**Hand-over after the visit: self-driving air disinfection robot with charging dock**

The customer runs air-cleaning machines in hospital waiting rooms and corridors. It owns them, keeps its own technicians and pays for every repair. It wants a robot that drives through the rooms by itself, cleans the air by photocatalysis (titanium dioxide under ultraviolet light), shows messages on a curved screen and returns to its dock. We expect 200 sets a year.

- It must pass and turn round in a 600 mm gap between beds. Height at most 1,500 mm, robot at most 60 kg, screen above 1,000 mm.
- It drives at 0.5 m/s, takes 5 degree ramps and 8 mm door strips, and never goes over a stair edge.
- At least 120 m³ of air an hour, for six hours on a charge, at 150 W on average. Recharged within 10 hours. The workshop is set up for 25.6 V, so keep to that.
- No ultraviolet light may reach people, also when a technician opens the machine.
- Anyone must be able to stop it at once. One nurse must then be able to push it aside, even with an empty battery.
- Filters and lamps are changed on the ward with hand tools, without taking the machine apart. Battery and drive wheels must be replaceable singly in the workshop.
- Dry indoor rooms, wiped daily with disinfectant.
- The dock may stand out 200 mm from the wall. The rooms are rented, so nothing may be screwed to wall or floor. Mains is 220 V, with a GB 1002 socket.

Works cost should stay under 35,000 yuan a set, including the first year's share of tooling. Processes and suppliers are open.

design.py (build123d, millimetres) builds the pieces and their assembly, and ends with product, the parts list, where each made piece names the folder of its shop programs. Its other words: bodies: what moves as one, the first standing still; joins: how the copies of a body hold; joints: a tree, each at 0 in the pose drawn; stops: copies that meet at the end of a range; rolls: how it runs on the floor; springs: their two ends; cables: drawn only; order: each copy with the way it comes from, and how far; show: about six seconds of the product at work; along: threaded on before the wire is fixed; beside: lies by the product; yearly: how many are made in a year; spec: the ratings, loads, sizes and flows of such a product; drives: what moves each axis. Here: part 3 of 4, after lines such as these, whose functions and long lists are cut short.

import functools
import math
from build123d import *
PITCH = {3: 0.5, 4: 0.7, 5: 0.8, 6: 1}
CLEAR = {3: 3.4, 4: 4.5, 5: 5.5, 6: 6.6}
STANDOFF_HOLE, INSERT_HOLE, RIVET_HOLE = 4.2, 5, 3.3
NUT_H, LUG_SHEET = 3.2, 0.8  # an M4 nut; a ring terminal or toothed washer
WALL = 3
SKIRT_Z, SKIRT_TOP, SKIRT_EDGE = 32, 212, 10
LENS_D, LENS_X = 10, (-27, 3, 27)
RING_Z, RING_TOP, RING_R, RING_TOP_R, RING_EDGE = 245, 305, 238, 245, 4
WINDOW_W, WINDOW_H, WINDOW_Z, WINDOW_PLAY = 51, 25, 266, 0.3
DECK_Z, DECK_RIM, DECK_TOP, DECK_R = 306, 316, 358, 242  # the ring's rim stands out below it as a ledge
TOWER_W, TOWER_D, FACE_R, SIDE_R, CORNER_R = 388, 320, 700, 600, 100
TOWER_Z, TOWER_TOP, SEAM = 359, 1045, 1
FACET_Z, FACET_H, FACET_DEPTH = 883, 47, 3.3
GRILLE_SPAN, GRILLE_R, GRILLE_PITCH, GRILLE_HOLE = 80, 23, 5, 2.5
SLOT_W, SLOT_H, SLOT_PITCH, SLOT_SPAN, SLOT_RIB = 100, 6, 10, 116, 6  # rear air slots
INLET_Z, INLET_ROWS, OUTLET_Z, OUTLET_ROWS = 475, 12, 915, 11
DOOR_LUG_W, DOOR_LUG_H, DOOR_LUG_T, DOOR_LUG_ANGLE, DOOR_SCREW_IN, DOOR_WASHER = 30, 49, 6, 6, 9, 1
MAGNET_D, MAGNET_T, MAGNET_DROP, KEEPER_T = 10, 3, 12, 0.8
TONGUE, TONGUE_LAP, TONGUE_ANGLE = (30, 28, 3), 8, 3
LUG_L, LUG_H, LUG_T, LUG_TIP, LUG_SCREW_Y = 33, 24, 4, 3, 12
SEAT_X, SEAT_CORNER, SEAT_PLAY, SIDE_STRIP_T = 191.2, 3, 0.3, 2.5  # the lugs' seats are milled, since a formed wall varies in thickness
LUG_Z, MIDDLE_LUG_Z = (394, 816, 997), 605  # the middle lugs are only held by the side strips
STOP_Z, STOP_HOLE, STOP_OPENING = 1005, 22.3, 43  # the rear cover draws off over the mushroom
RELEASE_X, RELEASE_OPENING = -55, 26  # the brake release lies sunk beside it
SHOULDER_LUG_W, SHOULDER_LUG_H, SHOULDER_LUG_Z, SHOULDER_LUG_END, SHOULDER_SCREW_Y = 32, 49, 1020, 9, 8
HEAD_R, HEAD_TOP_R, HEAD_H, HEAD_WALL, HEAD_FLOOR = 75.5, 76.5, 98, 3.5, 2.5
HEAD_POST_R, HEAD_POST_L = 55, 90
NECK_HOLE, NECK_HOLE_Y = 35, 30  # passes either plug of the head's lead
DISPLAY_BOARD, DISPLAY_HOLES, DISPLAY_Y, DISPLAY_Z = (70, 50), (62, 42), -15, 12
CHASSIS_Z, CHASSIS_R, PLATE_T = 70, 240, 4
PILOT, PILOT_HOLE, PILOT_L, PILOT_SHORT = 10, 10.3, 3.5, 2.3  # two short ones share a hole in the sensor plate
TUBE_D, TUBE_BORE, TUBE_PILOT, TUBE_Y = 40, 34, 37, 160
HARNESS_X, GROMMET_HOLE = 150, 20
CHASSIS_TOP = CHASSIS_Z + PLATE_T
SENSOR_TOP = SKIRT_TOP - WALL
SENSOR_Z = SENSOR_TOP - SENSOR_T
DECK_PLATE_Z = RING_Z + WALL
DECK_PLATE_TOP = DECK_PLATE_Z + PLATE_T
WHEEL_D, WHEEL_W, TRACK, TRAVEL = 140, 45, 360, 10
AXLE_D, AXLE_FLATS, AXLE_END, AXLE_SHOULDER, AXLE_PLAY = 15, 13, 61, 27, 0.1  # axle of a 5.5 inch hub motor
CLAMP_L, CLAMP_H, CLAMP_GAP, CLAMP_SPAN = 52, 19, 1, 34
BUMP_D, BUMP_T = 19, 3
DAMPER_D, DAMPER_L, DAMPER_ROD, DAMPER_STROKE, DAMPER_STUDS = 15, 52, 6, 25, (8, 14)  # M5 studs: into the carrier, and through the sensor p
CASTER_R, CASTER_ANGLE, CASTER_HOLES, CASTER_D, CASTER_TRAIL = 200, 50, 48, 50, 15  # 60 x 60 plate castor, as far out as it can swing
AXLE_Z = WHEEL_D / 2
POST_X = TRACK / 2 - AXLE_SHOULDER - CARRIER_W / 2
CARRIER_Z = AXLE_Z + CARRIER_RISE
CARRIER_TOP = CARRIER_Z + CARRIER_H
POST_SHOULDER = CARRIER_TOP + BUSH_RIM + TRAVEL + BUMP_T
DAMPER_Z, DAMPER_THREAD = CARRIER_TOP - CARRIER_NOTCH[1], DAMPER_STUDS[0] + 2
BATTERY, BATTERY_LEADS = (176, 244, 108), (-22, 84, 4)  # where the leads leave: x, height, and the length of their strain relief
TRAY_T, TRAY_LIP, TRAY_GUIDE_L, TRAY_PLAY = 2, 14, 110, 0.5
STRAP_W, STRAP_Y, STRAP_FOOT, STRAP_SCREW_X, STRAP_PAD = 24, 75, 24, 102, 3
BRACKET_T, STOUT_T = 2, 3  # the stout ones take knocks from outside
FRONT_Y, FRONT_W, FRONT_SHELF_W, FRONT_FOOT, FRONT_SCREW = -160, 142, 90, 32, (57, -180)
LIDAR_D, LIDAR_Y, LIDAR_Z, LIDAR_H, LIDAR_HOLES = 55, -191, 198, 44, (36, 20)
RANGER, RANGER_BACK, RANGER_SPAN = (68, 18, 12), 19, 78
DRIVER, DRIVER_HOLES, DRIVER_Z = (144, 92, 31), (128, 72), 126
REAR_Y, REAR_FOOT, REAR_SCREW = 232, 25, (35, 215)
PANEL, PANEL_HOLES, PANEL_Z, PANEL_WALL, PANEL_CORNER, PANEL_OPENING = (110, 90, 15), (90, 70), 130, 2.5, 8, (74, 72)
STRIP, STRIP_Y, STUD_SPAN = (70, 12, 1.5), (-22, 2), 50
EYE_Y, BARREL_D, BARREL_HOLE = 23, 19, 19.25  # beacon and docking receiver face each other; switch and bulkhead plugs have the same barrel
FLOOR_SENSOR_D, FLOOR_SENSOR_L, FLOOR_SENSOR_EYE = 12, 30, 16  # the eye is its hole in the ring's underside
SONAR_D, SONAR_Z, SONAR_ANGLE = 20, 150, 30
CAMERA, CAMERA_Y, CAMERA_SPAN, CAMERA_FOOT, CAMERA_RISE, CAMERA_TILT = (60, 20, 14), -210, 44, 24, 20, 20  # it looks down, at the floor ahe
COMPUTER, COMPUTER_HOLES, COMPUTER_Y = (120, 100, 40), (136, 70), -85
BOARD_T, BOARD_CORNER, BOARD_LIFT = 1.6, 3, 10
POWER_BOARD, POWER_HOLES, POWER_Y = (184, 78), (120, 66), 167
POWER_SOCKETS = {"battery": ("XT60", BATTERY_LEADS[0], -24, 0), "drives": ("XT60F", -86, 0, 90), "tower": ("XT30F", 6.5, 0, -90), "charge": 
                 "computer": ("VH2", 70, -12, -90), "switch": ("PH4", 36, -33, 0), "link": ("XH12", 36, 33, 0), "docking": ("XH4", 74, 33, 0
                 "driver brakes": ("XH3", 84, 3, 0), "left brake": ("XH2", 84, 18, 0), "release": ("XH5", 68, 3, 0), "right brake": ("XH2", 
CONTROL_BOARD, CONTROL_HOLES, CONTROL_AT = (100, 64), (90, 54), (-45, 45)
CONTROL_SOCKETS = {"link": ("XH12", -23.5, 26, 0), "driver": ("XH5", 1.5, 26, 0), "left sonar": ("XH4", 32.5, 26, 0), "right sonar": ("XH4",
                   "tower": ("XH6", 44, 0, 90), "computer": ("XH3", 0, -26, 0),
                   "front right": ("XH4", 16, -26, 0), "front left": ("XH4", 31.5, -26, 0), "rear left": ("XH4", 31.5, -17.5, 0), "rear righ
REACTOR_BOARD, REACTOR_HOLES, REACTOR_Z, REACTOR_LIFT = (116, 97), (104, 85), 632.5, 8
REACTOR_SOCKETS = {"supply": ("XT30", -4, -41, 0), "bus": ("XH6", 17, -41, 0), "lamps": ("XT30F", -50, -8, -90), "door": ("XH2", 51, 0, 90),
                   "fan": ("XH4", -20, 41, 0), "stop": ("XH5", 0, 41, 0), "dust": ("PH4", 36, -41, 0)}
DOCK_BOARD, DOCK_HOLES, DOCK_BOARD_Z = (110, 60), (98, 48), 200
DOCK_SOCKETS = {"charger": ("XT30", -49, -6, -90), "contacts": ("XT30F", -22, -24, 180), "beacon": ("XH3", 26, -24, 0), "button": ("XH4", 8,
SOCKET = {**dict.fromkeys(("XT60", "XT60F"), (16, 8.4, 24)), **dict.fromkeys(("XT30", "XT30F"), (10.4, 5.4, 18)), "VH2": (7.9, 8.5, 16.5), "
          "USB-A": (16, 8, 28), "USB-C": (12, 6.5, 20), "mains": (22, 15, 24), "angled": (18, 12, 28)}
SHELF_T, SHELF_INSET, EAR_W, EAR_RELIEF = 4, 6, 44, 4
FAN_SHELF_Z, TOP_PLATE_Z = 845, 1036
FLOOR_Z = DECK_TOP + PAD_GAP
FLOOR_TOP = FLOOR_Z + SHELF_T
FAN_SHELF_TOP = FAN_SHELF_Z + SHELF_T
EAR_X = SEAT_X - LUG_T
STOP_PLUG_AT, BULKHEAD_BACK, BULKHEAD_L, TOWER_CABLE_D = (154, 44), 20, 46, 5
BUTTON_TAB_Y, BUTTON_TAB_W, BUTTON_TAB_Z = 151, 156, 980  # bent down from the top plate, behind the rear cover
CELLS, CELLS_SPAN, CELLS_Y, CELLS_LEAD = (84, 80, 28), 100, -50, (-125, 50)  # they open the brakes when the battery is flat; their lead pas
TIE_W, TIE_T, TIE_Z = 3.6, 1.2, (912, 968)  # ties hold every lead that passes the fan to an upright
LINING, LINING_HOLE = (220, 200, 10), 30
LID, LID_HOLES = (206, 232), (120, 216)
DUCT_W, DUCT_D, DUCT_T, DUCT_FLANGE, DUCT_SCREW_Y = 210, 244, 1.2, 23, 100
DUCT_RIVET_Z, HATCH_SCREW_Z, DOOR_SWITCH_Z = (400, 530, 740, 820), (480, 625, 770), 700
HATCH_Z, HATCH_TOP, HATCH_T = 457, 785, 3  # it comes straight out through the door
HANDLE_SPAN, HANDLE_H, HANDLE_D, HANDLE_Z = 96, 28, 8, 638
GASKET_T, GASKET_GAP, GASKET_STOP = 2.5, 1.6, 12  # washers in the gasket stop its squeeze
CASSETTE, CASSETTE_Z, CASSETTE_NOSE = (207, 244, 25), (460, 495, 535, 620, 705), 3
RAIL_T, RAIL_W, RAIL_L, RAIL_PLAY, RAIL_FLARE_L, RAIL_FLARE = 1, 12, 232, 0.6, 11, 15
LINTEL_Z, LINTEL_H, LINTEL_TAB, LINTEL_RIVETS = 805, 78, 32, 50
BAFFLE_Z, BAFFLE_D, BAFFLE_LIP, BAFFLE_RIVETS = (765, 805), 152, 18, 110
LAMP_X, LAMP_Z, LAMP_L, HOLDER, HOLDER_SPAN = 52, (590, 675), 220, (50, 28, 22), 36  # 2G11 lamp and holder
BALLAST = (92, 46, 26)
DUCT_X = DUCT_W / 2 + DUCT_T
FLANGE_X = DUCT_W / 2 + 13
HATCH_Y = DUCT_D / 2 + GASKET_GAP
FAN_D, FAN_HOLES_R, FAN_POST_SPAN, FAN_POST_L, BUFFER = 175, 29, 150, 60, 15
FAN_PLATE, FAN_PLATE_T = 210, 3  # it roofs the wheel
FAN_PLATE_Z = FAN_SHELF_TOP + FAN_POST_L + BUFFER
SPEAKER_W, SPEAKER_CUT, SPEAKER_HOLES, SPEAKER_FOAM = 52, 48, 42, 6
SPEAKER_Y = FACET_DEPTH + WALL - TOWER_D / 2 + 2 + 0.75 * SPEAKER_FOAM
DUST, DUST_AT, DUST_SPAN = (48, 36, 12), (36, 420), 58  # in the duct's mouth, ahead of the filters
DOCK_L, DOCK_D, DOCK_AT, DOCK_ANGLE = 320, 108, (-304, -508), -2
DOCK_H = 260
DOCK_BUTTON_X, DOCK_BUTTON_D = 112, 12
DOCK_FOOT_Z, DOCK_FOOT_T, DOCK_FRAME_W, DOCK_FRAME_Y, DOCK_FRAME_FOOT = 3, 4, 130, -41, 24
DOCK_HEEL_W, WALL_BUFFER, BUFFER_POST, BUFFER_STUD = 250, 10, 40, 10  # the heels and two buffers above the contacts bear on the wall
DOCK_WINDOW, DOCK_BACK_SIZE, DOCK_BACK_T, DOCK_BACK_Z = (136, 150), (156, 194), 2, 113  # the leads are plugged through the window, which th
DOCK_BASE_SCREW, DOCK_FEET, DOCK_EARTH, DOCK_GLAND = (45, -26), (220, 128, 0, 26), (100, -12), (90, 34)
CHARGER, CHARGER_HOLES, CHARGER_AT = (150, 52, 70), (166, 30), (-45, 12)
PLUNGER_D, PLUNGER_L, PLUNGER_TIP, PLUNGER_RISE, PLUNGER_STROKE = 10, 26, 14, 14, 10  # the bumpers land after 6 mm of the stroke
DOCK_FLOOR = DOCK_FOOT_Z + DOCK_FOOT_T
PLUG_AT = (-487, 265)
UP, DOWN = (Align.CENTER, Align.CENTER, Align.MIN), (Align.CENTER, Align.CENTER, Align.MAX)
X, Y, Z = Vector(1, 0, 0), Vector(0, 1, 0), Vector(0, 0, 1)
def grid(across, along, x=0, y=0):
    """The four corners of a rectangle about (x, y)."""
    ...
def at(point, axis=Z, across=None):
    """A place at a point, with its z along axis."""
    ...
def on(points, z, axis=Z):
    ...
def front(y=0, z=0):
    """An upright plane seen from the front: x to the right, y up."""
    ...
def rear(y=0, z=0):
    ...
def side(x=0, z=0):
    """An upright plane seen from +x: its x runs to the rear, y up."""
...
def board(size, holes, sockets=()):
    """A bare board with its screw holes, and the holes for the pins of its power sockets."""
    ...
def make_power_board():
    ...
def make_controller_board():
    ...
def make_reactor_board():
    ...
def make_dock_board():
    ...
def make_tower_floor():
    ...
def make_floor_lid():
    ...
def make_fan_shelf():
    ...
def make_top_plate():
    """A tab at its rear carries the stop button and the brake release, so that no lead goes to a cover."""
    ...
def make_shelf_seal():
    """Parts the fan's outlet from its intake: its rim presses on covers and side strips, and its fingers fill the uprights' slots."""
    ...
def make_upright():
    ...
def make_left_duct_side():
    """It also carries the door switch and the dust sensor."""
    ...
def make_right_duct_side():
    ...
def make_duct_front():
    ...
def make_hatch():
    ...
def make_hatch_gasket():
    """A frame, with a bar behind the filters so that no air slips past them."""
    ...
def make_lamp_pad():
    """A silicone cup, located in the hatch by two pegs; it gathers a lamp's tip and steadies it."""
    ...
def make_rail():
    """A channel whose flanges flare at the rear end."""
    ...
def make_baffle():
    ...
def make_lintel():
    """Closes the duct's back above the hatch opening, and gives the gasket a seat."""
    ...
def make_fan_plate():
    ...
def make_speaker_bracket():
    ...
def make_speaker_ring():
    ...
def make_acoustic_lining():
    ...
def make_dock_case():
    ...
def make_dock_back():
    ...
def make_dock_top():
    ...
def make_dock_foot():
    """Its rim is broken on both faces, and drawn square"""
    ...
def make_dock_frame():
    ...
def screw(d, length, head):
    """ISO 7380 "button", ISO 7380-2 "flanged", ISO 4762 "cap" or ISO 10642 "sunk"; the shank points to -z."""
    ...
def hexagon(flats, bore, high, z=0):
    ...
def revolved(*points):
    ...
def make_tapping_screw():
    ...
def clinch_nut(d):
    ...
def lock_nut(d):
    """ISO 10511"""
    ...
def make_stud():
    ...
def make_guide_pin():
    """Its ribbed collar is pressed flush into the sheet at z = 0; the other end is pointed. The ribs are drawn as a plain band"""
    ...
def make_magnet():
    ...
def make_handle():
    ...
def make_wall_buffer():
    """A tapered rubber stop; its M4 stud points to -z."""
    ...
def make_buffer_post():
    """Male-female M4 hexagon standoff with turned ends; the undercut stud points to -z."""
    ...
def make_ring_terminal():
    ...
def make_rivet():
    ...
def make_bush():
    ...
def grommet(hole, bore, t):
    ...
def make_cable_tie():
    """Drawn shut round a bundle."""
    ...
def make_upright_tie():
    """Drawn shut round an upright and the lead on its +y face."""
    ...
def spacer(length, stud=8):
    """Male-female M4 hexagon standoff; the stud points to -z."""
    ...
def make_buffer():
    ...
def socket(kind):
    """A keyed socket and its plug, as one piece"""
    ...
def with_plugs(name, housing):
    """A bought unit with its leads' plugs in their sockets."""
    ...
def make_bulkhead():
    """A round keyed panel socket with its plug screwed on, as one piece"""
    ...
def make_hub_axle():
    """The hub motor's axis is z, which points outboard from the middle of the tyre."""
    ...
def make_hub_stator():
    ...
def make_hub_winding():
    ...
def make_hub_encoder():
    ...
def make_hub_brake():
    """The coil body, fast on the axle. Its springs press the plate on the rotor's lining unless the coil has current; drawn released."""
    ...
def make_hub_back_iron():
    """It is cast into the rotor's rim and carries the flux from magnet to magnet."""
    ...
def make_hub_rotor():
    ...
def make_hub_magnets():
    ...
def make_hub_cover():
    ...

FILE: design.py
def make_tyre():
    with BuildPart() as tyre:
        add(ring_of(WHEEL_D, 116, WHEEL_W, -WHEEL_W / 2))
        fillet(tyre.edges().filter_by(GeomType.CIRCLE).group_by(SortBy.RADIUS)[-1], 8)
    return tyre.part


def make_damper_body():
    """It stands on its hexagon at z = 0."""
    with BuildPart() as body:
        add(hexagon(13, 5, 6))
        add(revolved((0, -DAMPER_STUDS[0]), (2.1, -DAMPER_STUDS[0]), (2.5, 0.4 - DAMPER_STUDS[0]), (2.5, 6), (DAMPER_D / 2, 6), (DAMPER_D / 2, DAMPER_L - 1), (DAMPER_D / 2 - 1, DAMPER_L), (0, DAMPER_L)))
        with Locations((0, 0, DAMPER_L)):
            Cylinder(DAMPER_ROD / 2 + 0.05, DAMPER_STROKE + 10, align=DOWN, mode=Mode.SUBTRACT)
    return body.part


def make_damper_rod():
    """At mid stroke; its hexagon collar bears upward at z = 0."""
    end = DAMPER_Z + DAMPER_L - DAMPER_STROKE / 2 - 10 - SENSOR_Z
    with BuildPart() as rod:
        add(hexagon(10, 5, 4, -4))
        add(revolved((0, end), (DAMPER_ROD / 2, end), (DAMPER_ROD / 2, 0), (2.5, 0), (2.5, DAMPER_STUDS[1] - 0.4), (2.1, DAMPER_STUDS[1]), (0, DAMPER_STUDS[1])))
    return rod.part


def make_caster_plate():
    with BuildPart() as plate:
        with BuildSketch():
            RectangleRounded(60, 60, 5)
            with Locations(*grid(CASTER_HOLES, CASTER_HOLES)):
                Circle(3.1, mode=Mode.SUBTRACT)
        extrude(amount=-2)
        add(revolved((0, -14.2), (3.6, -14.2), (5.8, -12.2), (4, -12.2), (4, -5.6), (18.4, -5.6), (14.4, -2), (0, -2)))  # upper race and king pin
    return plate.part


def make_caster_fork():
    axle = CASTER_D / 2 - CHASSIS_Z
    with BuildPart() as fork:
        extrude(side() * bent(2, (14.5, axle - 10), (14.5, -10), (-14.5, -10), (-14.5, axle - 10), r=3), amount=40, both=True)
        with BuildSketch(Plane.XZ):
            with Locations((-CASTER_TRAIL, axle)):
                Circle(7.8)
            Polygon((-20, -9), (-20, -18), (-CASTER_TRAIL - 7.5, axle + 2), (-CASTER_TRAIL + 4.5, axle - 6.3), (20, -18), (20, -9), align=None)
        extrude(amount=20, both=True, mode=Mode.INTERSECT)
        add(revolved((0, -10), (20, -10), (18.4, -6), (0, -6)))  # lower race
        Cylinder(4.1, 30, mode=Mode.SUBTRACT)
        with Locations(at((-CASTER_TRAIL, 0, axle), Y)):
            Cylinder(3, 36)
    return fork.part


def make_caster_wheel():
    with BuildPart() as wheel:
        with Locations(at((-CASTER_TRAIL, 0, CASTER_D / 2 - CHASSIS_Z), Y)):
            Cylinder(CASTER_D / 2, 20)
            fillet(wheel.edges().filter_by(GeomType.CIRCLE), 3)
            Cylinder(7.4, 24.6)
            Hole(3.1)
    return wheel.part


def case(size, corner, holes=(), d=0, depth=0):
    """The housing of a bought unit, standing on z = 0, with tapped holes in its underside."""
    with BuildPart() as part:
        with BuildSketch():
            RectangleRounded(*size[:2], corner)
        extrude(amount=size[2])
        for point in holes:
            with Locations(point):
                Cylinder(d / 2, depth, align=UP, mode=Mode.SUBTRACT)
    return part.part


def flanged(size, holes, d, fins=0):
    """A housing with a 2 mm mounting flange, and cooling fins on top."""
    with BuildPart() as part:
        add(case(size, 2))
        with BuildSketch():
            RectangleRounded(2 * max(x for x, _ in holes) + 2.6 * d, size[1], 2)
            with Locations(*holes):
                Circle(CLEAR[d] / 2, mode=Mode.SUBTRACT)
        extrude(amount=2)
        if fins:
            with Locations((0, 0, size[2])):
                with GridLocations(size[0] / (fins + 1), 0, fins, 1):
                    Box(size[0] / fins / 2, size[1], 12, mode=Mode.SUBTRACT)
    return part.part


def make_battery():
    with BuildPart() as battery:
        add(case(BATTERY, 6))
        fillet(battery.edges().group_by(Axis.Z)[-1], 3)
        chamfer(battery.edges().group_by(Axis.Z)[0], 2)
        with BuildSketch(Plane((BATTERY_LEADS[0], BATTERY[1] / 2, BATTERY_LEADS[1]), X, Y)):  # strain relief of its two captive leads
            SlotOverall(22, 12)
        extrude(amount=BATTERY_LEADS[2])
    return battery.part


def make_motor_driver():
    with BuildPart() as driver:
        add(case(DRIVER, 3, grid(*DRIVER_HOLES), 4, 8))
        with Locations((0, 0, DRIVER[2])):
            with GridLocations(9, 0, 13, 1):
                Box(5, DRIVER[1] - 16, 10, mode=Mode.SUBTRACT)
    return with_plugs("Motor driver", driver.part)


def make_lidar():
    with BuildPart() as lidar:
        Cylinder(LIDAR_D / 2, LIDAR_H, align=UP)
        fillet(lidar.edges().sort_by(Axis.Z)[-1], 3)
        with Locations(*grid(*LIDAR_HOLES)):
            Cylinder(1.5, 6, align=UP, mode=Mode.SUBTRACT)
    return with_plugs("Lidar", lidar.part)


def make_ranging_module():
    with BuildPart() as module:
        add(flanged(RANGER, [(RANGER_SPAN / 2, 0), (-RANGER_SPAN / 2, 0)], 3))
        with Locations(*[(x, 0, RANGER[2]) for x in LENS_X]):
            Cylinder(LENS_D / 2 + 1, 2.5, align=UP)
    return with_plugs("Ranging module", module.part)


def make_camera():
    with BuildPart() as camera:
        add(case(CAMERA, 6, [(CAMERA_SPAN / 2, 0), (-CAMERA_SPAN / 2, 0)], 3, 6))
        with Locations(*[(x, 0, CAMERA[2]) for x in (-14, 14)]):
            Cylinder(5, 1.5, align=UP)
    return with_plugs("Camera", camera.part)


def make_floor_sensor():
    """Its head lies under the tab at z = 0, and looks along -z."""
    r = FLOOR_SENSOR_D / 2
    return revolved((0, -3), (r + 2, -3), (r + 2, 0), (r, 0), (r, 20), (r - 1, 20), (r - 1, FLOOR_SENSOR_L), (0, FLOOR_SENSOR_L))


def make_sonar():
    r = SONAR_D / 2
    return revolved((0, -22), (r - 1, -22), (r - 0.1, -9), (r + 0.5, -WALL - 0.7), (r - 0.1, -WALL - 0.5), (r - 0.1, 0.1), (r + 2, 0.1), (r + 1.5, 1.8), (0, 1.8))


def panel_button(d, deep):
    with BuildPart() as button:
        add(revolved((0, -deep), (d / 2 - 1, -deep), (d / 2 - 1, -12), (d / 2, -12), (d / 2, 0), (d / 2 + 1, 0), (d / 2 + 1, 1), (d / 2, 1.6), (0.4 * d, 1.6), (0.4 * d, 1.9), (0, 1.9)))
    return button.part

def make_plunger_barrel():
    """Its flange lies on the panel at z = 0; the terminal goes on the M4 stud at its closed end."""
    r, end = PLUNGER_D / 2, -PLUNGER_L
    return revolved((0, end - 8), (2, end - 8), (2, end), (r, end), (r, 0), (PLUNGER_TIP / 2, 0), (PLUNGER_TIP / 2, 1.5), (3.05, 1.5), (3.05, end + 2), (0, end + 2))


def make_plunger():
    r, under = PLUNGER_TIP / 2, 1.5 + PLUNGER_STROKE
    return revolved((0, -12), (3, -12), (3, under), (r, under), (r, PLUNGER_RISE - 1), (r - 3, PLUNGER_RISE), (0, PLUNGER_RISE))


def make_stop_body():
    with BuildPart() as body:
        add(revolved((0, -13), (11, -13), (11, 0), (14.75, 0), (14.75, 10), (13.75, 11), (9.15, 11), (9.15, 5), (0, 5)))
    return body.part


def make_stop_head():
    with BuildPart() as head:
        add(revolved((0, 10.2), (9, 10.2), (9, 20), (20, 20), (20, 39), (0, 39)))
        fillet(head.edges().sort_by(Axis.Z)[-1], 9.5)
    return head.part


def make_stop_contacts():
    with BuildPart() as contacts:
        with Locations((0, 0, -13)):
            Box(29.5, 29.5, 6, align=DOWN)
            with GridLocations(10, 0, 2, 1):
                Box(9.7, 38, 34, align=DOWN)
    return contacts.part


def make_door_switch():
    """Drawn pressed by the hatch."""
    return revolved((0, -26), (4.4, -26), (4.4, -8), (5, -8), (5, 0), (6.5, 0), (6.5, 0.8), (2.5, 0.8), (2.5, GASKET_GAP), (0, GASKET_GAP))


def cassette(cells):
    """A frame that slides in a pair of rails, with the air's ways through it."""
    with BuildPart() as frame:
        Box(*CASSETTE, align=UP)
        chamfer(frame.edges().filter_by(Axis.Y), 1.2)
        with Locations(*grid(*CASSETTE[:2])):
            Box(CASSETTE_NOSE * math.sqrt(2), CASSETTE_NOSE * math.sqrt(2), CASSETTE[2], align=UP, rotation=(0, 0, 45), mode=Mode.SUBTRACT)
        extrude(cells, amount=CASSETTE[2], mode=Mode.SUBTRACT)
    return frame.part


def make_coarse_filter():  # its pleats are drawn as open slats
    with BuildSketch() as pleats:
        with GridLocations(0, 10, 1, 23):
            Rectangle(CASSETTE[0] - 20, 8)
    return cassette(pleats.sketch)


def make_carbon_filter():  # with fewer cells than it has
    with BuildSketch() as cells:
        with GridLocations(24, 23, 8, 10):
            Rectangle(18, 17)
    return cassette(cells.sketch)


def make_catalyst_panel():  # with fewer cells than it has
    with BuildSketch() as cells:
        with HexLocations(10.5, 10, 10):
            RegularPolygon(10, 6, major_radius=False)
    return cassette(cells.sketch)


def make_lamp_holder():
    with BuildPart() as holder:
        add(case(HOLDER, 6, [(HOLDER_SPAN / 2, 0), (-HOLDER_SPAN / 2, 0)], 3, 8))
        Cylinder(5, 4, align=DOWN)
        with Locations((0, 0, HOLDER[2])):
            with Locations(*[(x, 0) for x in (-12.5, -5.5, 5.5, 12.5)]):  # 2G11 pins
                Cylinder(1.15, 7.5, align=DOWN, mode=Mode.SUBTRACT)
    return holder.part


def make_lamp_base():
    with BuildPart() as base:
        with BuildSketch():
            SlotOverall(43.6, 23.6)
        extrude(amount=28)
        with Locations(*[(x, 0) for x in (-12.5, -5.5, 5.5, 12.5)]):
            Cylinder(1.17, 6.5, align=DOWN)
    return base.part


def make_lamp_tubes():
    with BuildPart() as tubes:
        with Locations((10.5, 0, 28), (-10.5, 0, 28)):
            Cylinder(8.75, LAMP_L - 28, align=UP)
        fillet(tubes.edges().group_by(Axis.Z)[-1], 3)
        with Locations(at((0, 0, LAMP_L - 16), X)):
            Cylinder(4, 10)
    return tubes.part


def make_fan_stator():
    """The fan hangs from z = 0."""
    with BuildPart() as stator:
        add(revolved((0, 0), (0, -8), (3.05, -8), (3.05, -38), (8, -38), (8, -32), (28, -32), (28, -13), (8, -13), (8, -7), (38, -7), (38, 0)))
        with Locations(*FAN_SCREWS):
            Cylinder(2, 6, align=DOWN, mode=Mode.SUBTRACT)
    return stator.part


def make_impeller():
    r = FAN_D / 2
    with BuildPart() as impeller:
        add(revolved((0, -9), (0, -44), (33, -44), (33, -11), (r, -11), (r, -9), (29, -9), (29, -40), (3, -40), (3, -9)))  # back plate, rotor cup and shaft
        add(revolved((61, -63), (63, -63), (63, -57), (66, -54), (r, -54), (r, -52), (65, -52), (61, -56)))  # shroud
        with BuildSketch(Plane.XY.offset(-11)):
            with PolarLocations(0, 7):
                SlotArc(RadiusArc((56, 0), (70, 48), -70), 2)
        extrude(amount=-41.5)
    return impeller.part


def make_inlet_ring():
    with BuildPart() as ring:
        add(revolved((79, 0), (79, 1), (66, 1), (61, 3), (58.5, 8), (58.5, 15), (57.5, 15), (57.5, 7.7), (60.3, 2.2), (65.8, 0)))
        with Locations(*INLET_SCREWS):
            Hole(CLEAR[4] / 2)
    return ring.part


def make_speaker():
    with BuildPart() as speaker:
        with BuildSketch():
            RectangleRounded(SPEAKER_W, SPEAKER_W, 5)
            with Locations(*grid(SPEAKER_HOLES, SPEAKER_HOLES)):
                Circle(CLEAR[3] / 2, mode=Mode.SUBTRACT)
        extrude(amount=2)
        add(revolved((0, -32), (20, -32), (20, -18), (14, -18), (23.5, 0), (0, 0)))
        add(revolved((0, -9), (7, -12), (21.5, 2), (0, 2)), mode=Mode.SUBTRACT)  # cone
    return speaker.part


def make_display_board():
    with BuildPart() as module:
        add(board(DISPLAY_BOARD, DISPLAY_HOLES))
        with Locations((0, 0, BOARD_T)):
            Box(46, 38, 6, align=UP)
    return with_plugs("Display board", module.part)


def make_gland():
    with BuildPart() as gland:
        add(revolved((3.5, -8), (6, -8), (6, 7), (8.4, 7), (8.4, 17), (6, 22), (3.5, 22)))
        add(hexagon(15, 7, 4))
    return gland.part


def make_mains_plug():
    with BuildPart() as plug:
        with BuildSketch() as body:
            Trapezoid(38, 34, 75)
            fillet(body.vertices(), 7)
        extrude(amount=20)
        with Locations(at((0, 17, 10), Y)):
            Cone(7, 5, 24, align=UP)
        with Locations(Location((0, 7, 20)), Location((7, -5, 20), (0, 0, 30)), Location((-7, -5, 20), (0, 0, -30))):  # GB 1002 blades
            Box(1.5, 6.4, 18, align=UP)
    return plug.part


# ---------------------------------------------------------------- places

HALVES = [Rot(0, 0, 0), Rot(0, 0, 180)]  # the robot's left is +x
HUBS = [half * at((TRACK / 2, 0, AXLE_Z), X, Y) for half in HALVES]
CARRIERS = [half * Pos(POST_X, 0, AXLE_Z) for half in HALVES]
CASTER_PLACES = [Location((x, y, CHASSIS_Z), (0, 0, -90)) for x, y in CASTERS]
BATTERY_Z = CHASSIS_TOP + TRAY_T
DRIVER_PLACE = rear(FRONT_Y, DRIVER_Z).location
ROBOT_PANEL, DOCK_PANEL = rear(REAR_Y, PANEL_Z).location, DOCK * front(DOCK_FRAME_Y, PANEL_Z).location
PANEL_FACE = Pos(0, 0, PANEL[2])
STUDS = [(s * STUD_SPAN / 2, y) for s in (1, -1) for y in STRIP_Y]
PLUNGERS = [DOCK_PANEL * PANEL_FACE * Pos(0, y) for y in STRIP_Y]
TERMINALS = [ROBOT_PANEL * at((x, y, PANEL[2] - PANEL_WALL - NUT_H), -Z, X) for x, y in STUDS[:2]] + [place * at((0, 0, -PLUNGER_L), -Z, -X) for place in PLUNGERS]
EYES = [panel * PANEL_FACE * Pos(0, EYE_Y) for panel in (ROBOT_PANEL, DOCK_PANEL)]
BULKHEADS = [Pos(*STOP_PLUG_AT, FAN_SHELF_TOP), Pos(0, NECK_HOLE_Y, TOP_PLATE_Z + SHELF_T)]
POWER_PLACE = Pos(0, POWER_Y, CHASSIS_TOP + BOARD_LIFT)
CONTROL_PLACE = Pos(*CONTROL_AT, DECK_PLATE_TOP + BOARD_LIFT)
REACTOR_PLACE = side(DUCT_W / 2 + REACTOR_LIFT, REACTOR_Z).location
DOCK_BOARD_SEAT = DOCK * rear(DOCK_FRAME_Y, DOCK_BOARD_Z).location
BOARDS = {"Power board": (POWER_PLACE, POWER_SOCKETS, POWER_HOLES), "Controller board": (CONTROL_PLACE, CONTROL_SOCKETS, CONTROL_HOLES), "Reactor board": (REACTOR_PLACE, REACTOR_SOCKETS, REACTOR_HOLES),
          "Dock board": (DOCK_BOARD_SEAT * Pos(0, 0, PLATE_T + BOARD_LIFT), DOCK_SOCKETS, DOCK_HOLES)}
SOCKETS = {kind: [(name, place * Location((x, y, BOARD_T), (0, 0, turn))) for name, (place, table, _) in BOARDS.items() for k, x, y, turn in table.values() if k == kind] for kind in SOCKET}
BALLASTS = [at((-DUCT_W / 2 - REACTOR_LIFT, 0, z), -X, Y) for z in LAMP_Z]
BALLAST_HOLES = [(s * REACTOR_HOLES[0] / 2, 0) for s in (1, -1)]
LAMP_SEATS = [at((x, -DUCT_D / 2, z), Y, X) for x, z in LAMPS]
SPEAKERS = [front(SPEAKER_Y, FACET_Z).location * Pos(s * GRILLE_SPAN / 2, 0) for s in (1, -1)]
SCREWED_LUGS, MIDDLE_LUGS = ([at((s * EAR_X, 0, z), X * s, Y * way) for way in (-1, 1) for s in (1, -1) for z in heights] for heights in (LUG_Z, [MIDDLE_LUG_Z]))
GROMMETS = on(HARNESS, FLOOR_TOP)
RAILS = [Pos(DUCT_W / 2, 0, z) for z in CASSETTE_Z] + [Location((-DUCT_W / 2, 0, z + CASSETTE[2] + RAIL_PLAY), (0, 180, 0)) for z in CASSETTE_Z]
SHOULDER_LUGS = [half * side(EAR_X, SHOULDER_LUG_Z).location for half in HALVES]
STRIPS = [half * side(SEAT_X).location for half in HALVES]
DOOR_BACK = WALL + 0.2
TONGUES = [rear_face(s * angle, z).location * Location((0, 0, -DOOR_BACK - TONGUE[2]), (0, 0, turn))
           for angle, z, turn in ((TONGUE_ANGLE, DOOR_SILL, 0), (DOOR_LUG_ANGLE, DOOR_SILL + SEAM, 180)) for s in (1, -1)]  # door, door, cover, cover
KEEPERS = [seat * at((0, -MAGNET_DROP, -WALL - 0.02), -Z) for seat in DOOR_SEATS]
DOOR_SWITCH = at((FLANGE_X, DUCT_D / 2, DOOR_SWITCH_Z), Y, Z)
STOP_PLACE, RELEASE_PLACE = (at((x, BUTTON_TAB_Y, STOP_Z), Y, -X) for x in (0, RELEASE_X))
UPRIGHT_TIES = [Location((x, y, z), (0, 0, 180 * (y > 0))) for x, y in UPRIGHTS[:3] for z in TIE_Z[y > 0:]]  # the fan's lead, the stop's, and the head's
FAN_PLACE = Pos(0, 0, FAN_PLATE_Z)
WINDOW_PLACE = at((0, -ring_radius(WINDOW_Z), WINDOW_Z), (0, RING_Z - RING_TOP, RING_R - RING_TOP_R), X)
SCREEN_ANGLE = math.degrees(math.asin(SLOT_SPAN / 2 / FACE_R))
SCREEN_PLACES = [Pos(0, TOWER_D / 2 - FACE_R, INLET_Z) * Rot(0, 0, a) * Pos(0, FACE_R - TOWER_D / 2) for a in (SCREEN_ANGLE, -SCREEN_ANGLE)]
GLAND_PLACE = DOCK * at((DOCK_GLAND[0], DOCK_D / 2, DOCK_GLAND[1]), Y, X)
EARTH = DOCK * Pos(*DOCK_EARTH, DOCK_FLOOR)
DOCK_BUTTON = DOCK * Pos(DOCK_BUTTON_X, 0, DOCK_H)
PLUG_PLACE = Location(PLUG_AT, (0, 0, -90))
DOCK_SEATS = [DOCK * at((x, DOCK_D / 2 + DOCK_BACK_T, z), Y) for x, z in DOCK_SCREWS]  # two for screws, two for the buffers' posts
UNITS = {"Motor driver": DRIVER_PLACE, "Lidar": Pos(0, LIDAR_Y, LIDAR_Z), "Ranging module": RANGER_SEAT.location, "Camera": CAMERA_SEAT.location, "Dust sensor": DUST_SEAT,
         "Computer": Pos(0, COMPUTER_Y, DECK_PLATE_TOP), "Display board": NECK * Pos(0, DISPLAY_Y, DISPLAY_Z), "Charger": DOCK * Pos(*CHARGER_AT, DOCK_FLOOR)}

# Screws, named after their job: what is bought, and its places. Each has a nylon locking patch
FASTENERS = {
    "Caster screw": ("ISO7380 M6x12", on(CASTER_SCREWS, CHASSIS_Z - 2, -Z)),
    "Column screw": ("ISO7380-2 M6x16", on(COLUMNS, CHASSIS_Z, -Z)),
    "Post foot screw": ("ISO7380-2 M5x16", on(POSTS, CHASSIS_Z, -Z)),
    "Post head screw": ("ISO7380-2 M5x25", on(POSTS, SENSOR_TOP)),
    "Clamp screw": ("ISO4762 M6x30", [c * at((0, s * CLAMP_SPAN / 2, -CLAMP_GAP / 2 - CLAMP_H), -Z) for c in CARRIERS for s in (1, -1)]),
    "Strap screw": ("ISO7380 M4x10", on(STRAP_SCREWS, CHASSIS_TOP + 2 * TRAY_T)),
    "Battery stop screw": ("ISO7380 M4x8", on(BATTERY_STOP_SCREWS, CHASSIS_TOP + TRAY_T)),
    "Bracket screw": ("ISO7380 M4x8", on(FRONT_SCREWS, CHASSIS_TOP + BRACKET_T) + on(REAR_SCREWS + SKIRT_FEET, CHASSIS_TOP + STOUT_T)),
    "Driver screw": ("ISO7380 M4x8", [front(FRONT_Y - BRACKET_T, DRIVER_Z).location * Pos(p) for p in grid(*DRIVER_HOLES)]),
    "Lidar screw": ("ISO7380 M3x6", on(grid(*LIDAR_HOLES, 0, LIDAR_Y), LIDAR_Z - BRACKET_T, -Z)),
    "Ranging screw": ("ISO7380 M3x6", [RANGER_SEAT.location * Pos(s * RANGER_SPAN / 2, 0, 2) for s in (1, -1)]),
    "Board screw": ("ISO7380 M3x6", [place * Pos(*p, BOARD_T) for place, _, holes in BOARDS.values() for p in grid(*holes)]),
    "Skirt screw": ("ISO7380 M4x8", on(SKIRT_SCREWS, SKIRT_TOP)),
    "Skirt side screw": ("ISO10642 M3x8", [turn * SKIRT_SEAT for turn in SKIRT_SIDES]),
    "Panel screw": ("ISO10642 M4x20", [panel * PANEL_FACE * Pos(p) for panel in (ROBOT_PANEL, DOCK_PANEL) for p in grid(*PANEL_HOLES)]),
    "Pillar screw": ("ISO7380-2 M6x60", on(COLUMNS, DECK_PLATE_TOP)),
    "Riser screw": ("ISO7380 M6x16", on(RISERS, DECK_PLATE_Z, -Z)),
    "Ring screw": ("ISO7380 M4x8", on(RING_SCREWS, RING_Z, -Z)),
    "Camera screw": ("ISO7380 M3x6", [CAMERA_SEAT.location * at((s * CAMERA_SPAN / 2, 0, -BRACKET_T), -Z) for s in (1, -1)]),
    "Deck screw": ("ISO7380 M4x6", on(DECK_SCREWS, DECK_PLATE_TOP + 2)),
    "Tower screw": ("ISO4762 M6x14", on(RISERS, FLOOR_TOP + 1.6)),
    "Upright screw": ("ISO7380 M5x16", on(UPRIGHTS, FLOOR_Z, -Z) + on(UPRIGHTS, TOP_PLATE_Z + SHELF_T)),
    "Duct screw": ("ISO7380 M4x6", on(DUCT_SCREWS, FLOOR_TOP + DUCT_T) + on(DUCT_SCREWS, FAN_SHELF_Z - DUCT_T, -Z)),
    "Lid screw": ("ISO7380 M4x6", on(grid(*LID_HOLES), FLOOR_TOP + DUCT_T)),
    "Holder screw": ("ISO7380 M3x8", [seat * at((s * HOLDER_SPAN / 2, 0, -DUCT_T), -Z) for seat in LAMP_SEATS for s in (1, -1)]),
    "Ballast screw": ("ISO7380 M3x6", [place * Pos(*p, 2) for place in BALLASTS for p in BALLAST_HOLES]),
    "Hatch screw": ("ISO7380 M4x10", [at((x, HATCH_Y + HATCH_T, z), Y) for x, z in HATCH_SCREWS]),
    "Handle screw": ("ISO7380 M4x10", [at((x, HATCH_Y, z), -Y) for x, z in HANDLE_SCREWS]),
    "Inlet screw": ("ISO7380 M4x6", on(INLET_SCREWS, FAN_SHELF_TOP + 1)),
    "Fan screw": ("ISO7380 M4x8", on(FAN_SCREWS, FAN_PLATE_Z + FAN_PLATE_T)),
    "Shelf screw": ("ISO7380 M4x8", on(SPEAKER_SCREWS, FAN_SHELF_TOP + BRACKET_T)),
    "Dust sensor screw": ("ISO7380 M3x6", [DUST_SEAT * Pos(*p, 2) for p in DUST_HOLES]),
    "Speaker screw": ("ISO7380 M3x6", [place * Pos(*p, 2) for place in SPEAKERS for p in grid(SPEAKER_HOLES, SPEAKER_HOLES)]),
    "Lug screw": ("ISO10642 M4x10", [lug * Pos(LUG_SCREW_Y, 0, LUG_T) for lug in SCREWED_LUGS]),
    "Shoulder screw": ("ISO10642 M4x10", [lug * Pos(s * SHOULDER_SCREW_Y, 0, LUG_T) for lug in SHOULDER_LUGS for s in (1, -1)]),
    "Cells screw": ("ISO7380 M4x6", on(CELLS_SCREWS, TOP_PLATE_Z + SHELF_T + 2)),
    "Strip screw": ("ISO10642 M3x12", [strip * Pos(0, z, SIDE_STRIP_T) for strip in STRIPS for z in LUG_Z]),
    "Door screw": ("ISO7380 M4x10", [seat * Pos(0, 0, DOOR_WASHER) for seat in DOOR_SEATS]),
    "Head screw": ("ISO7380 M4x12", [NECK * p for p in on(HEAD_POSTS, -WALL, -Z)]),
    "Charger screw": ("ISO7380 M4x6", [DOCK * p for p in on(CHARGER_SCREWS, DOCK_FLOOR + 2)]),
    "Dock frame screw": ("ISO7380 M4x8", [DOCK * p for p in on(DOCK_BASE_SCREWS, DOCK_FLOOR + STOUT_T)]),
    "Dock case screw": ("ISO7380 M4x10", DOCK_SEATS[:2]),
}


def screws(name):
    """The placed copies of one of the FASTENERS."""
    standard, places = FASTENERS[name]
    norm, size = standard.split(" M")
    shape = screw(*map(int, size.split("x")), {"ISO7380": "button", "ISO7380-2": "flanged", "ISO4762": "cap", "ISO10642": "sunk"}[norm])
    return placed(shape, places)


def placed(shape, places):
    return [place * shape for place in places]


if __name__ == "__main__":
    assembly = Compound(children=[
        Pos(0, 0, CHASSIS_Z) * make_chassis_plate(),  # Chassis plate-1
        *placed(make_caster_plate(), CASTER_PLATES),  # Caster plate
        *placed(make_caster_fork(), CASTER_PLACES),  # Caster fork
        *placed(make_caster_wheel(), CASTER_PLACES),  # Caster wheel
        *placed(clinch_nut(6), on(CASTER_SCREWS, CHASSIS_TOP)),  # Caster nut
        *screws("Caster screw"),  # Caster screw
        *placed(make_column(), on(COLUMNS, CHASSIS_TOP - PILOT_L)),  # Column
        *screws("Column screw"),  # Column screw
        *placed(make_wheel_carrier(), CARRIERS),  # Wheel carrier
        *placed(make_axle_cap(), CARRIERS),  # Axle cap
        *screws("Clamp screw"),  # Clamp screw
        *placed(make_bush(), on(POSTS, CARRIER_TOP) + on(POSTS, CARRIER_Z, -Z)),  # Guide bush
        *placed(make_hub_axle(), HUBS),  # Hub axle
        *placed(make_hub_stator(), HUBS),  # Hub stator
        *placed(make_hub_winding(), HUBS),  # Hub winding
        *placed(make_hub_encoder(), HUBS),  # Hub encoder
        *placed(make_hub_brake(), HUBS),  # Hub brake body
        *placed(ring_of(90, 43, 2.2, 28), HUBS),  # Hub brake plate
        *placed(ring_of(90, 60, 1.4, 30.6), HUBS),  # Hub brake lining
        *placed(ring_of(20.4, AXLE_D, 9), [hub * Pos(0, 0, z) for hub in HUBS for z in (-21, 24)]),  # Hub bearing inner ring
        *placed(ring_of(32, 20.5, 9), [hub * Pos(0, 0, z) for hub in HUBS for z in (-21, 24)]),  # Hub bearing outer ring
        *placed(make_hub_rotor(), HUBS),  # Hub rotor
        *placed(make_hub_back_iron(), HUBS),  # Hub back iron
        *placed(make_hub_magnets(), HUBS),  # Hub magnets
        *placed(make_hub_cover(), HUBS),  # Hub cover
        *placed(make_tyre(), HUBS),  # Tyre
        *placed(make_guide_post(), on(POSTS, CHASSIS_TOP - PILOT_L)),  # Guide post
        *placed(make_bump_ring(), on(POSTS, CHASSIS_TOP) + on(POSTS, POST_SHOULDER - BUMP_T)),  # Bump ring
        *placed(make_wheel_spring(), on(POSTS, CARRIER_TOP)),  # Wheel spring
        *placed(make_damper_body(), on(DAMPERS, DAMPER_Z)),  # Damper body
        *placed(make_damper_rod(), on(DAMPERS, SENSOR_Z)),  # Damper rod
        *placed(ring_of(10, 5.3, 1), on(DAMPERS, SENSOR_TOP)),  # Damper washer
        *placed(lock_nut(5), on(DAMPERS, SENSOR_TOP + 1)),  # Damper nut
        *screws("Post foot screw"),  # Post foot screw
        *screws("Post head screw"),  # Post head screw
        Pos(0, 0, CHASSIS_TOP) * make_battery_tray(),  # Battery tray-1
        Pos(0, 0, BATTERY_Z) * make_battery(),  # Battery-1
        *placed(make_battery_strap(), on([(0, -STRAP_Y), (0, STRAP_Y)], BATTERY_Z)),  # Battery strap
        *placed(make_strap_pad(), on([(0, -STRAP_Y), (0, STRAP_Y)], BATTERY_Z + BATTERY[2] - 1)),  # Strap pad
        *screws("Strap screw"),  # Strap screw
        Pos(0, 0, CHASSIS_TOP) * make_battery_stop(),  # Battery stop-1
        *screws("Battery stop screw"),  # Battery stop screw
        make_front_bracket(),  # Front bracket-1
        make_rear_bracket(),  # Rear bracket-1
        *placed(make_skirt_bracket(), SKIRT_SIDES),  # Skirt bracket
        *screws("Bracket screw"),  # Bracket screw
        UNITS["Motor driver"] * make_motor_driver(),  # Motor driver-1
        *screws("Driver screw"),  # Driver screw
        UNITS["Lidar"] * make_lidar(),  # Lidar-1
        *screws("Lidar screw"),  # Lidar screw
        UNITS["Ranging module"] * make_ranging_module(),  # Ranging module-1
        *placed(clinch_nut(3), [RANGER_SEAT.location * at((s * RANGER_SPAN / 2, 0, -BRACKET_T), -Z) for s in (1, -1)]),  # Ranging nut
        *screws("Ranging screw"),  # Ranging screw
        *placed(ring_of(STANDOFF_HOLE, 3, PLATE_T + BOARD_LIFT), on(POWER_POSTS, CHASSIS_Z) + on(CONTROL_POSTS, DECK_PLATE_Z) + [DOCK_BOARD_SEAT * Pos(p) for p in grid(*DOCK_HOLES)]),  # Board standoff
        POWER_PLACE * make_power_board(),  # Power board-1
        CONTROL_PLACE * make_controller_board(),  # Controller board-1
        REACTOR_PLACE * make_reactor_board(),  # Reactor board-1
        BOARDS["Dock board"][0] * make_dock_board(),  # Dock board-1
        *screws("Board screw"),  # Board screw
        *placed(socket("XT60"), [place for _, place in SOCKETS["XT60"]]),  # XT60 connector
        *placed(socket("XT30"), [place for _, place in SOCKETS["XT30"]]),  # XT30 connector
        *placed(socket("XT60F"), [place for _, place in SOCKETS["XT60F"]]),  # XT60F connector
        *placed(socket("XT30F"), [place for _, place in SOCKETS["XT30F"]]),  # XT30F connector
        *placed(socket("VH2"), [place for _, place in SOCKETS["VH2"]]),  # VH2 connector
        *placed(socket("PH4"), [place for _, place in SOCKETS["PH4"]]),  # PH4 connector
        *placed(socket("XH2"), [place for _, place in SOCKETS["XH2"]]),  # XH2 connector
        *placed(socket("XH3"), [place for _, place in SOCKETS["XH3"]]),  # XH3 connector
        *placed(socket("XH4"), [place for _, place in SOCKETS["XH4"]]),  # XH4 connector
        *placed(socket("XH5"), [place for _, place in SOCKETS["XH5"]]),  # XH5 connector
        *placed(socket("XH6"), [place for _, place in SOCKETS["XH6"]]),  # XH6 connector
        *placed(socket("XH12"), [place for _, place in SOCKETS["XH12"]]),  # XH12 connector
        Pos(0, 0, SENSOR_Z) * make_sensor_plate(),  # Sensor plate-1
        make_front_skirt(),  # Front skirt-1
        make_rear_skirt(),  # Rear skirt-1
        *screws("Skirt screw"),  # Skirt screw
        *screws("Skirt side screw"),  # Skirt side screw
        *placed(make_sonar(), [plane.location for plane in SONARS]),  # Ultrasonic sensor
        *placed(make_contact_panel(), [ROBOT_PANEL, DOCK_PANEL]),  # Contact panel
        *placed(clinch_nut(4), [panel * p for panel in (ROBOT_PANEL, DOCK_PANEL) for p in on(grid(*PANEL_HOLES), -STOUT_T, -Z)]),  # Panel clinch nut
        *screws("Panel screw"),  # Panel screw
        *placed(make_charging_strip(), [ROBOT_PANEL * PANEL_FACE * Pos(0, y) for y in STRIP_Y]),  # Charging strip

        *placed(make_stud(), [ROBOT_PANEL * p for p in on(STUDS, PANEL[2] + STRIP[2], -Z)] + [DOCK * Pos(*DOCK_EARTH, DOCK_FOOT_Z)]),  # Stud
        *placed(hexagon(7, 4, NUT_H), [ROBOT_PANEL * p for p in on(STUDS, PANEL[2] - PANEL_WALL, -Z)] + [EARTH * Pos(0, 0, 2 * LUG_SHEET)]),  # Terminal nut
        *placed(make_ring_terminal(), TERMINALS),  # Ring terminal
        *placed(hexagon(7, 4, NUT_H), [place * Pos(0, 0, LUG_SHEET) for place in TERMINALS]),  # Counter nut
        EARTH * ring_of(8, 4.3, LUG_SHEET),  # Toothed lock washer-1
        EARTH * Pos(0, 0, LUG_SHEET) * make_ring_terminal(),  # Earth lug-1
        EYES[0] * panel_button(BARREL_D, 20),  # Docking receiver-1
        SWITCH_SEAT * panel_button(BARREL_D, 30),  # Power switch-1
        *placed(make_bulkhead(), BULKHEADS),  # Bulkhead connector
        *placed(hexagon(22, BARREL_D, 3, -3), [place * Pos(0, 0, -wall) for place, wall in zip([*EYES, SWITCH_SEAT, *BULKHEADS, RELEASE_PLACE], (PANEL_WALL, PANEL_WALL, WALL + 0.3, *[SHELF_T] * 3))]),  # Panel nut
        *placed(make_pillar(), on(COLUMNS, SENSOR_TOP - PILOT_SHORT)),  # Pillar
        Pos(0, TUBE_Y, SENSOR_TOP - PLATE_T) * make_cable_tube(),  # Cable tube-1
        Pos(0, 0, DECK_PLATE_Z) * make_deck_plate(),  # Deck plate-1
        *placed(make_floor_sensor(), FLOOR_SENSORS),  # Floor sensor
        *placed(hexagon(17, FLOOR_SENSOR_D, 4), [place * Pos(0, 0, PLATE_T) for place in FLOOR_SENSORS]),  # Floor sensor nut
        *screws("Pillar screw"),  # Pillar screw
        *placed(make_riser(), on(RISERS, DECK_PLATE_TOP)),  # Riser
        *screws("Riser screw"),  # Riser screw
        make_upper_ring(),  # Upper ring-1
        *screws("Ring screw"),  # Ring screw
        WINDOW_PLACE * make_camera_window(),  # Camera window-1
        make_camera_bracket(),  # Camera bracket-1
        UNITS["Camera"] * make_camera(),  # Camera-1
        *screws("Camera screw"),  # Camera screw
        UNITS["Computer"] * with_plugs("Computer", flanged(COMPUTER, grid(*COMPUTER_HOLES), 4, fins=13)),  # Computer-1
        *screws("Deck screw"),  # Deck screw
        make_deck_cover(),  # Deck cover-1
        *placed(make_module_pad(), on(RISERS, DECK_TOP)),  # Module pad
        Pos(0, 0, FLOOR_Z) * make_tower_floor(),  # Tower floor-1
        Pos(0, 0, FLOOR_TOP) * make_floor_lid(),  # Floor lid-1
        *screws("Lid screw"),  # Lid screw
        *placed(ring_of(18, 6.4, 1.6), on(RISERS, FLOOR_TOP)),  # Tower washer
        *screws("Tower screw"),  # Tower screw
        *placed(make_upright(), on(UPRIGHTS, FLOOR_TOP)),  # Upright
        *screws("Upright screw"),  # Upright screw
        make_left_duct_side(),  # Left duct side-1
        make_right_duct_side(),  # Right duct side-1
        *placed(make_rail(), RAILS),  # Rail
        *placed(clinch_nut(4), [at((x, DUCT_D / 2 - DUCT_T, z), -Y) for x, z in HATCH_SCREWS]),  # Hatch nut
        *placed(ring_of(STANDOFF_HOLE, 3, REACTOR_LIFT), [at((s * DUCT_W / 2, y, z), X * s) for s in (1, -1) for y, z in WALL_POSTS]),  # Wall standoff
        front(-DUCT_D / 2).location * make_duct_front(),  # Duct front-1
        *placed(make_baffle(), [Pos(0, y, z) for y, z in zip(BAFFLE_Y, BAFFLE_Z)]),  # Baffle
        Pos(0, 0, LINTEL_Z) * make_lintel(),  # Lintel-1
        *placed(make_rivet(), [at((x, -DUCT_D / 2 - DUCT_T, z), -Y) for x, z in DUCT_RIVETS] + [at((s * DUCT_X, y, z), X * s) for s in (1, -1) for y, z in BAFFLE_HOLES + LINTEL_HOLES]),  # Rivet
        *screws("Duct screw"),  # Duct screw
        *placed(make_lamp_holder(), LAMP_SEATS),  # Lamp holder
        *screws("Holder screw"),  # Holder screw
        *placed(make_lamp_base(), [seat * Pos(0, 0, HOLDER[2]) for seat in LAMP_SEATS]),  # Lamp base
        *placed(make_lamp_tubes(), [seat * Pos(0, 0, HOLDER[2]) for seat in LAMP_SEATS]),  # Lamp tubes
        *placed(with_plugs("Ballast", flanged(BALLAST, BALLAST_HOLES, 3)), BALLASTS),  # Ballast
        *screws("Ballast screw"),  # Ballast screw
        DOOR_SWITCH * make_door_switch(),  # Door switch-1
        DOOR_SWITCH * hexagon(13, 10, 2.5, -DUCT_T - 2.5),  # Door switch nut-1
        Pos(0, 0, CASSETTE_Z[0]) * make_coarse_filter(),  # Coarse filter-1
        Pos(0, 0, CASSETTE_Z[1]) * make_carbon_filter(),  # Carbon filter-1
        *placed(make_catalyst_panel(), [Pos(0, 0, z) for z in CASSETTE_Z[2:]]),  # Catalyst panel
        rear(HATCH_Y).location * make_hatch(),  # Hatch-1
        rear(HATCH_Y - GASKET_T).location * make_hatch_gasket(),  # Hatch gasket-1
        *placed(ring_of(GASKET_STOP, 4.3, GASKET_GAP), [at((x, HATCH_Y, z), -Y) for x, z in HATCH_SCREWS]),  # Hatch washer
        *placed(make_lamp_pad(), [at((x, HATCH_Y, z), -Y, X) for x, z in LAMPS]),  # Lamp pad
        *placed(make_guide_pin(), [at((x, HATCH_Y + HATCH_T, z), -Y) for x, z in GUIDE_PINS]),  # Guide pin
        rear(HATCH_Y + HATCH_T, HANDLE_Z).location * make_handle(),  # Hatch handle-1
        *screws("Handle screw"),  # Handle screw
        *screws("Hatch screw"),  # Hatch screw
        Pos(0, 0, FAN_SHELF_Z) * make_fan_shelf(),  # Fan shelf-1
        Pos(0, 0, FAN_SHELF_TOP) * make_shelf_seal(),  # Shelf seal-1
        Pos(0, 0, FAN_SHELF_TOP) * make_inlet_ring(),  # Inlet ring-1
        *screws("Inlet screw"),  # Inlet screw
        *placed(spacer(FAN_POST_L), on(FAN_POSTS, FAN_SHELF_TOP)),  # Fan standoff
        *placed(make_buffer(), on(FAN_POSTS, FAN_SHELF_TOP + FAN_POST_L)),  # Rubber buffer
        FAN_PLACE * make_fan_plate(),  # Fan plate-1
        FAN_PLACE * make_fan_stator(),  # Fan stator-1
        FAN_PLACE * make_impeller(),  # Impeller-1
        *screws("Fan screw"),  # Fan screw
        *placed(lock_nut(4), on(FAN_POSTS, FAN_PLATE_Z + FAN_PLATE_T)),  # Buffer nut
        make_speaker_bracket(),  # Speaker bracket-1
        *screws("Shelf screw"),  # Shelf screw
        *placed(make_speaker(), SPEAKERS),  # Speaker
        *placed(clinch_nut(3), [place * p for place in SPEAKERS for p in on(grid(SPEAKER_HOLES, SPEAKER_HOLES), -BRACKET_T, -Z)]),  # Speaker nut
        *screws("Speaker screw"),  # Speaker screw
        *placed(make_speaker_ring(), [place * Pos(0, 0, 2) for place in SPEAKERS]),  # Speaker ring
        UNITS["Dust sensor"] * with_plugs("Dust sensor", flanged(DUST, DUST_HOLES, 3)),  # Dust sensor-1
        *placed(clinch_nut(3), [DUST_SEAT * p for p in on(DUST_HOLES, -DUCT_T, -Z)]),  # Dust sensor nut
        *screws("Dust sensor screw"),  # Dust sensor screw
        Pos(0, 0, TOP_PLATE_Z) * make_top_plate(),  # Top plate-1
        Pos(0, 0, TOP_PLATE_Z - LINING[2]) * make_acoustic_lining(),  # Acoustic lining-1
        Pos(0, CELLS_Y, TOP_PLATE_Z + SHELF_T) * flanged(CELLS, CELLS_HOLES, 4),  # Release cells-1
        *screws("Cells screw"),  # Cells screw
        *placed(grommet(GROMMET_HOLE, 15, SHELF_T), GROMMETS),  # Grommet
        *placed(grommet(GROMMET_HOLE, TOWER_CABLE_D, SHELF_T), on(HARNESS, FAN_SHELF_TOP) + on([CELLS_LEAD], TOP_PLATE_Z + SHELF_T)),  # Sealing grommet
        *placed(make_cable_tie(), [place * Pos(0, 0, 2) for place in GROMMETS]),  # Cable tie
        *placed(make_upright_tie(), UPRIGHT_TIES),  # Upright tie
        make_front_cover(),  # Front cover-1
        make_rear_cover(),  # Rear cover-1
        *placed(make_cover_lug(), SCREWED_LUGS + MIDDLE_LUGS),  # Cover lug
        *screws("Lug screw"),  # Lug screw
        *placed(make_door_lug(), [seat * Pos(0, 0, -DOOR_BACK - DOOR_LUG_T) for seat in DOOR_SEATS]),  # Door lug
        *placed(make_magnet(), [place * Pos(0, 0, KEEPER_T) for place in KEEPERS]),  # Door magnet
        *placed(ring_of(9, 4.3, KEEPER_T), KEEPERS),  # Door keeper
        *placed(make_door_tongue(), TONGUES),  # Door tongue
        *placed(ring_of(INSERT_HOLE, 4, 6, -6), [seat * Pos(0, 0, -DOOR_BACK) for seat in DOOR_SEATS] + [NECK * p for p in on(HEAD_POSTS, HEAD_FLOOR + HEAD_POST_L, -Z)]),  # Insert
        make_service_door(),  # Service door-1
        *placed(make_inlet_screen(), SCREEN_PLACES),  # Inlet screen
        *placed(ring_of(9, 4, DOOR_WASHER), DOOR_SEATS),  # Door washer
        *screws("Door screw"),  # Door screw
        STOP_PLACE * make_stop_body(),  # Stop button body-1
        STOP_PLACE * make_stop_head(),  # Stop button head-1
        STOP_PLACE * ring_of(29, 22, 6, -SHELF_T - 6),  # Stop button nut-1
        STOP_PLACE * make_stop_contacts(),  # Stop button contacts-1
        RELEASE_PLACE * panel_button(BARREL_D, 30),  # Release button-1
        *placed(make_side_strip(), STRIPS),  # Side strip
        *screws("Strip screw"),  # Strip screw
        make_shoulder(),  # Shoulder-1
        *placed(make_shoulder_lug(), SHOULDER_LUGS),  # Shoulder lug
        *screws("Shoulder screw"),  # Shoulder screw
        NECK * make_head_body(),  # Head body-1
        NECK * make_screen(),  # Curved screen-1
        UNITS["Display board"] * make_display_board(),  # Display board-1
        *placed(make_tapping_screw(), [NECK * p for p in on(grid(*DISPLAY_HOLES, 0, DISPLAY_Y), DISPLAY_Z + BOARD_T)]),  # Display screw
        *placed(spacer(HEAD_POST_L), [NECK * p for p in on(HEAD_POSTS, HEAD_FLOOR + HEAD_POST_L, -Z)]),  # Head post
        NECK * Pos(0, 0, HEAD_H) * make_head_cap(),  # Head cap-1
        *screws("Head screw"),  # Head screw
        DOCK * make_dock_foot(),  # Dock foot-1
        *placed(revolved((0, -3), (4.2, -3), (5, 0), (0, 0)), [DOCK * p for p in on(grid(*DOCK_FEET), DOCK_FOOT_Z)]),  # Rubber foot
        DOCK * make_dock_frame(),  # Dock frame-1
        UNITS["Charger"] * with_plugs("Charger", flanged(CHARGER, grid(*CHARGER_HOLES), 4, fins=15)),  # Charger-1
        *screws("Charger screw"),  # Charger screw
        *screws("Dock frame screw"),  # Dock frame screw
        DOCK * make_dock_case(),  # Dock case-1
        DOCK * rear(DOCK_D / 2, DOCK_BACK_Z).location * make_dock_back(),  # Dock back-1
        *placed(clinch_nut(4), [DOCK * at((x, DOCK_D / 2 - WALL - STOUT_T, z), -Y) for x, z in DOCK_SCREWS[2:]]),  # Dock case nut
        *screws("Dock case screw"),  # Dock case screw
        *placed(make_buffer_post(), DOCK_SEATS[2:]),  # Buffer post
        *placed(make_wall_buffer(), [place * Pos(0, 0, BUFFER_POST) for place in DOCK_SEATS[2:]]),  # Wall buffer
        DOCK * Pos(0, 0, DOCK_H - WALL) * make_dock_top(),  # Dock top-1
        DOCK_BUTTON * panel_button(DOCK_BUTTON_D, 18),  # Dock button-1
        DOCK_BUTTON * hexagon(14, DOCK_BUTTON_D, 3, -WALL - 3),  # Dock button nut-1
        *placed(make_plunger_barrel(), PLUNGERS),  # Dock contact barrel
        *placed(make_plunger(), PLUNGERS),  # Dock contact
        *placed(hexagon(13, PLUNGER_D, 2.5, -PANEL_WALL - 2.5), PLUNGERS),  # Dock contact nut
        *placed(revolved((0, -8), (6.7, -8), (8, 0), (0, 0)), [DOCK_PANEL * p for p in on(STUDS, PANEL[2], -Z)]),  # Bumper
        EYES[1] * panel_button(BARREL_D, 20),  # Beacon-1
        GLAND_PLACE * make_gland(),  # Cable gland-1
        GLAND_PLACE * hexagon(17, 12, 4, -WALL - 4),  # Gland nut-1
        PLUG_PLACE * make_mains_plug(),  # Mains plug-1
    ])

# ---------------------------------------------------------------- product

def c(name, *numbers):
    """Copies by their numbers; two numbers stand for all from the one to the other."""
    return [f"{name}-{k}" for k in (range(numbers[0], numbers[1] + 1) if len(numbers) == 2 else numbers or [1])]


def every(name):
    return c(name, 1, len(FASTENERS[name][1]))


def joined(how, many, to):
    """Joins each of many to one copy, or to the copy at the same place in a list."""
    return [[a, b, how] for a, b in zip(many, [to] * len(many) if isinstance(to, str) else to)]


def put(copies, way=None, travel=20, **words):
    return {"put": [copies] if isinstance(copies, str) else copies, **({"from": tuple(way), "travel": travel} if way else {}), **words}


def group(name, *steps):
    return {"group": name, "steps": list(steps)}


def bought(name, grams, finish, material=None, threads=(), **words):
    return {"bought": name, "grams": grams, "finish": finish, **({"material": material} if material else {}), **({"threads": list(threads)} if threads else {}), **words}


def thread(d, start, end, points=((0, 0),), male=False, pitch=None):
    return [{"male": male, "d": d, "pitch": pitch or PITCH[d], "from": [x, y, start], "to": [x, y, end]} for x, y in points]


MADE = {  # material, finish: pieces
    ("ABS", "white plastic"): ["Front skirt", "Rear skirt", "Upper ring", "Deck cover", "Front cover", "Rear cover", "Service door", "Shoulder", "Head body", "Head cap", "Dock case",
                               "Dock back", "Cover lug", "Door lug", "Door tongue", "Shoulder lug"],
    ("ABS V0", "black plastic"): ["Contact panel"],
    ("acrylic", "#3a3d3c plastic"): ["Camera window"],
    ("acrylic", "black plastic"): ["Dock top"],
    ("mild steel S235", "black paint"): ["Chassis plate", "Deck plate", "Dock foot"],
    ("steel DC01", "zinc steel"): ["Battery tray", "Battery strap", "Battery stop", "Front bracket", "Rear bracket", "Skirt bracket", "Camera bracket", "Speaker bracket", "Dock frame"],
    ("aluminium 5052-H32", "aluminium"): ["Sensor plate", "Tower floor", "Floor lid", "Fan shelf", "Top plate", "Fan plate", "Left duct side", "Right duct side", "Duct front", "Hatch", "Rail", "Baffle", "Lintel"],
    ("aluminium 5052-H32", "white paint"): ["Side strip"],
    ("aluminium 6061-T6", "aluminium"): ["Column", "Riser", "Wheel carrier", "Axle cap"],
    ("aluminium 6061-T6", "black anodised aluminium"): ["Pillar", "Cable tube"],
    ("aluminium 6063-T6", "aluminium"): ["Upright"],
    ("stainless steel 303", "stainless steel"): ["Guide post"],
    ("spring steel", "blackened steel"): ["Wheel spring"],
    ("copper", "nickel"): ["Charging strip"],
    ("rubber", "black rubber"): ["Module pad", "Bump ring"],
    ("silicone", "grey rubber"): ["Lamp pad"],
    ("foam", "grey foam"): ["Hatch gasket"],  # closed-cell silicone sponge, which bears UV-C
    ("foam", "dark grey foam"): ["Strap pad", "Shelf seal", "Speaker ring", "Acoustic lining"],
    ("FR4", "green plastic"): list(BOARDS),
}
HUB = "hub motor wheel 5.5 inch, 24 V 150 W, 1024-line encoder, 5 N m, with spring-applied 24 V brake 3 N m that opens from 18 V and stays open at 12 V"
CASTER = "robot swivel castor with a short trail of 15, top plate 60 x 60, 50 x 20 rubber, 40 kg"
DAMPER = "hydraulic damper 15 x 52, 25 mm stroke, M5 studs, 120 N out and 60 N in at 0.1 m/s"
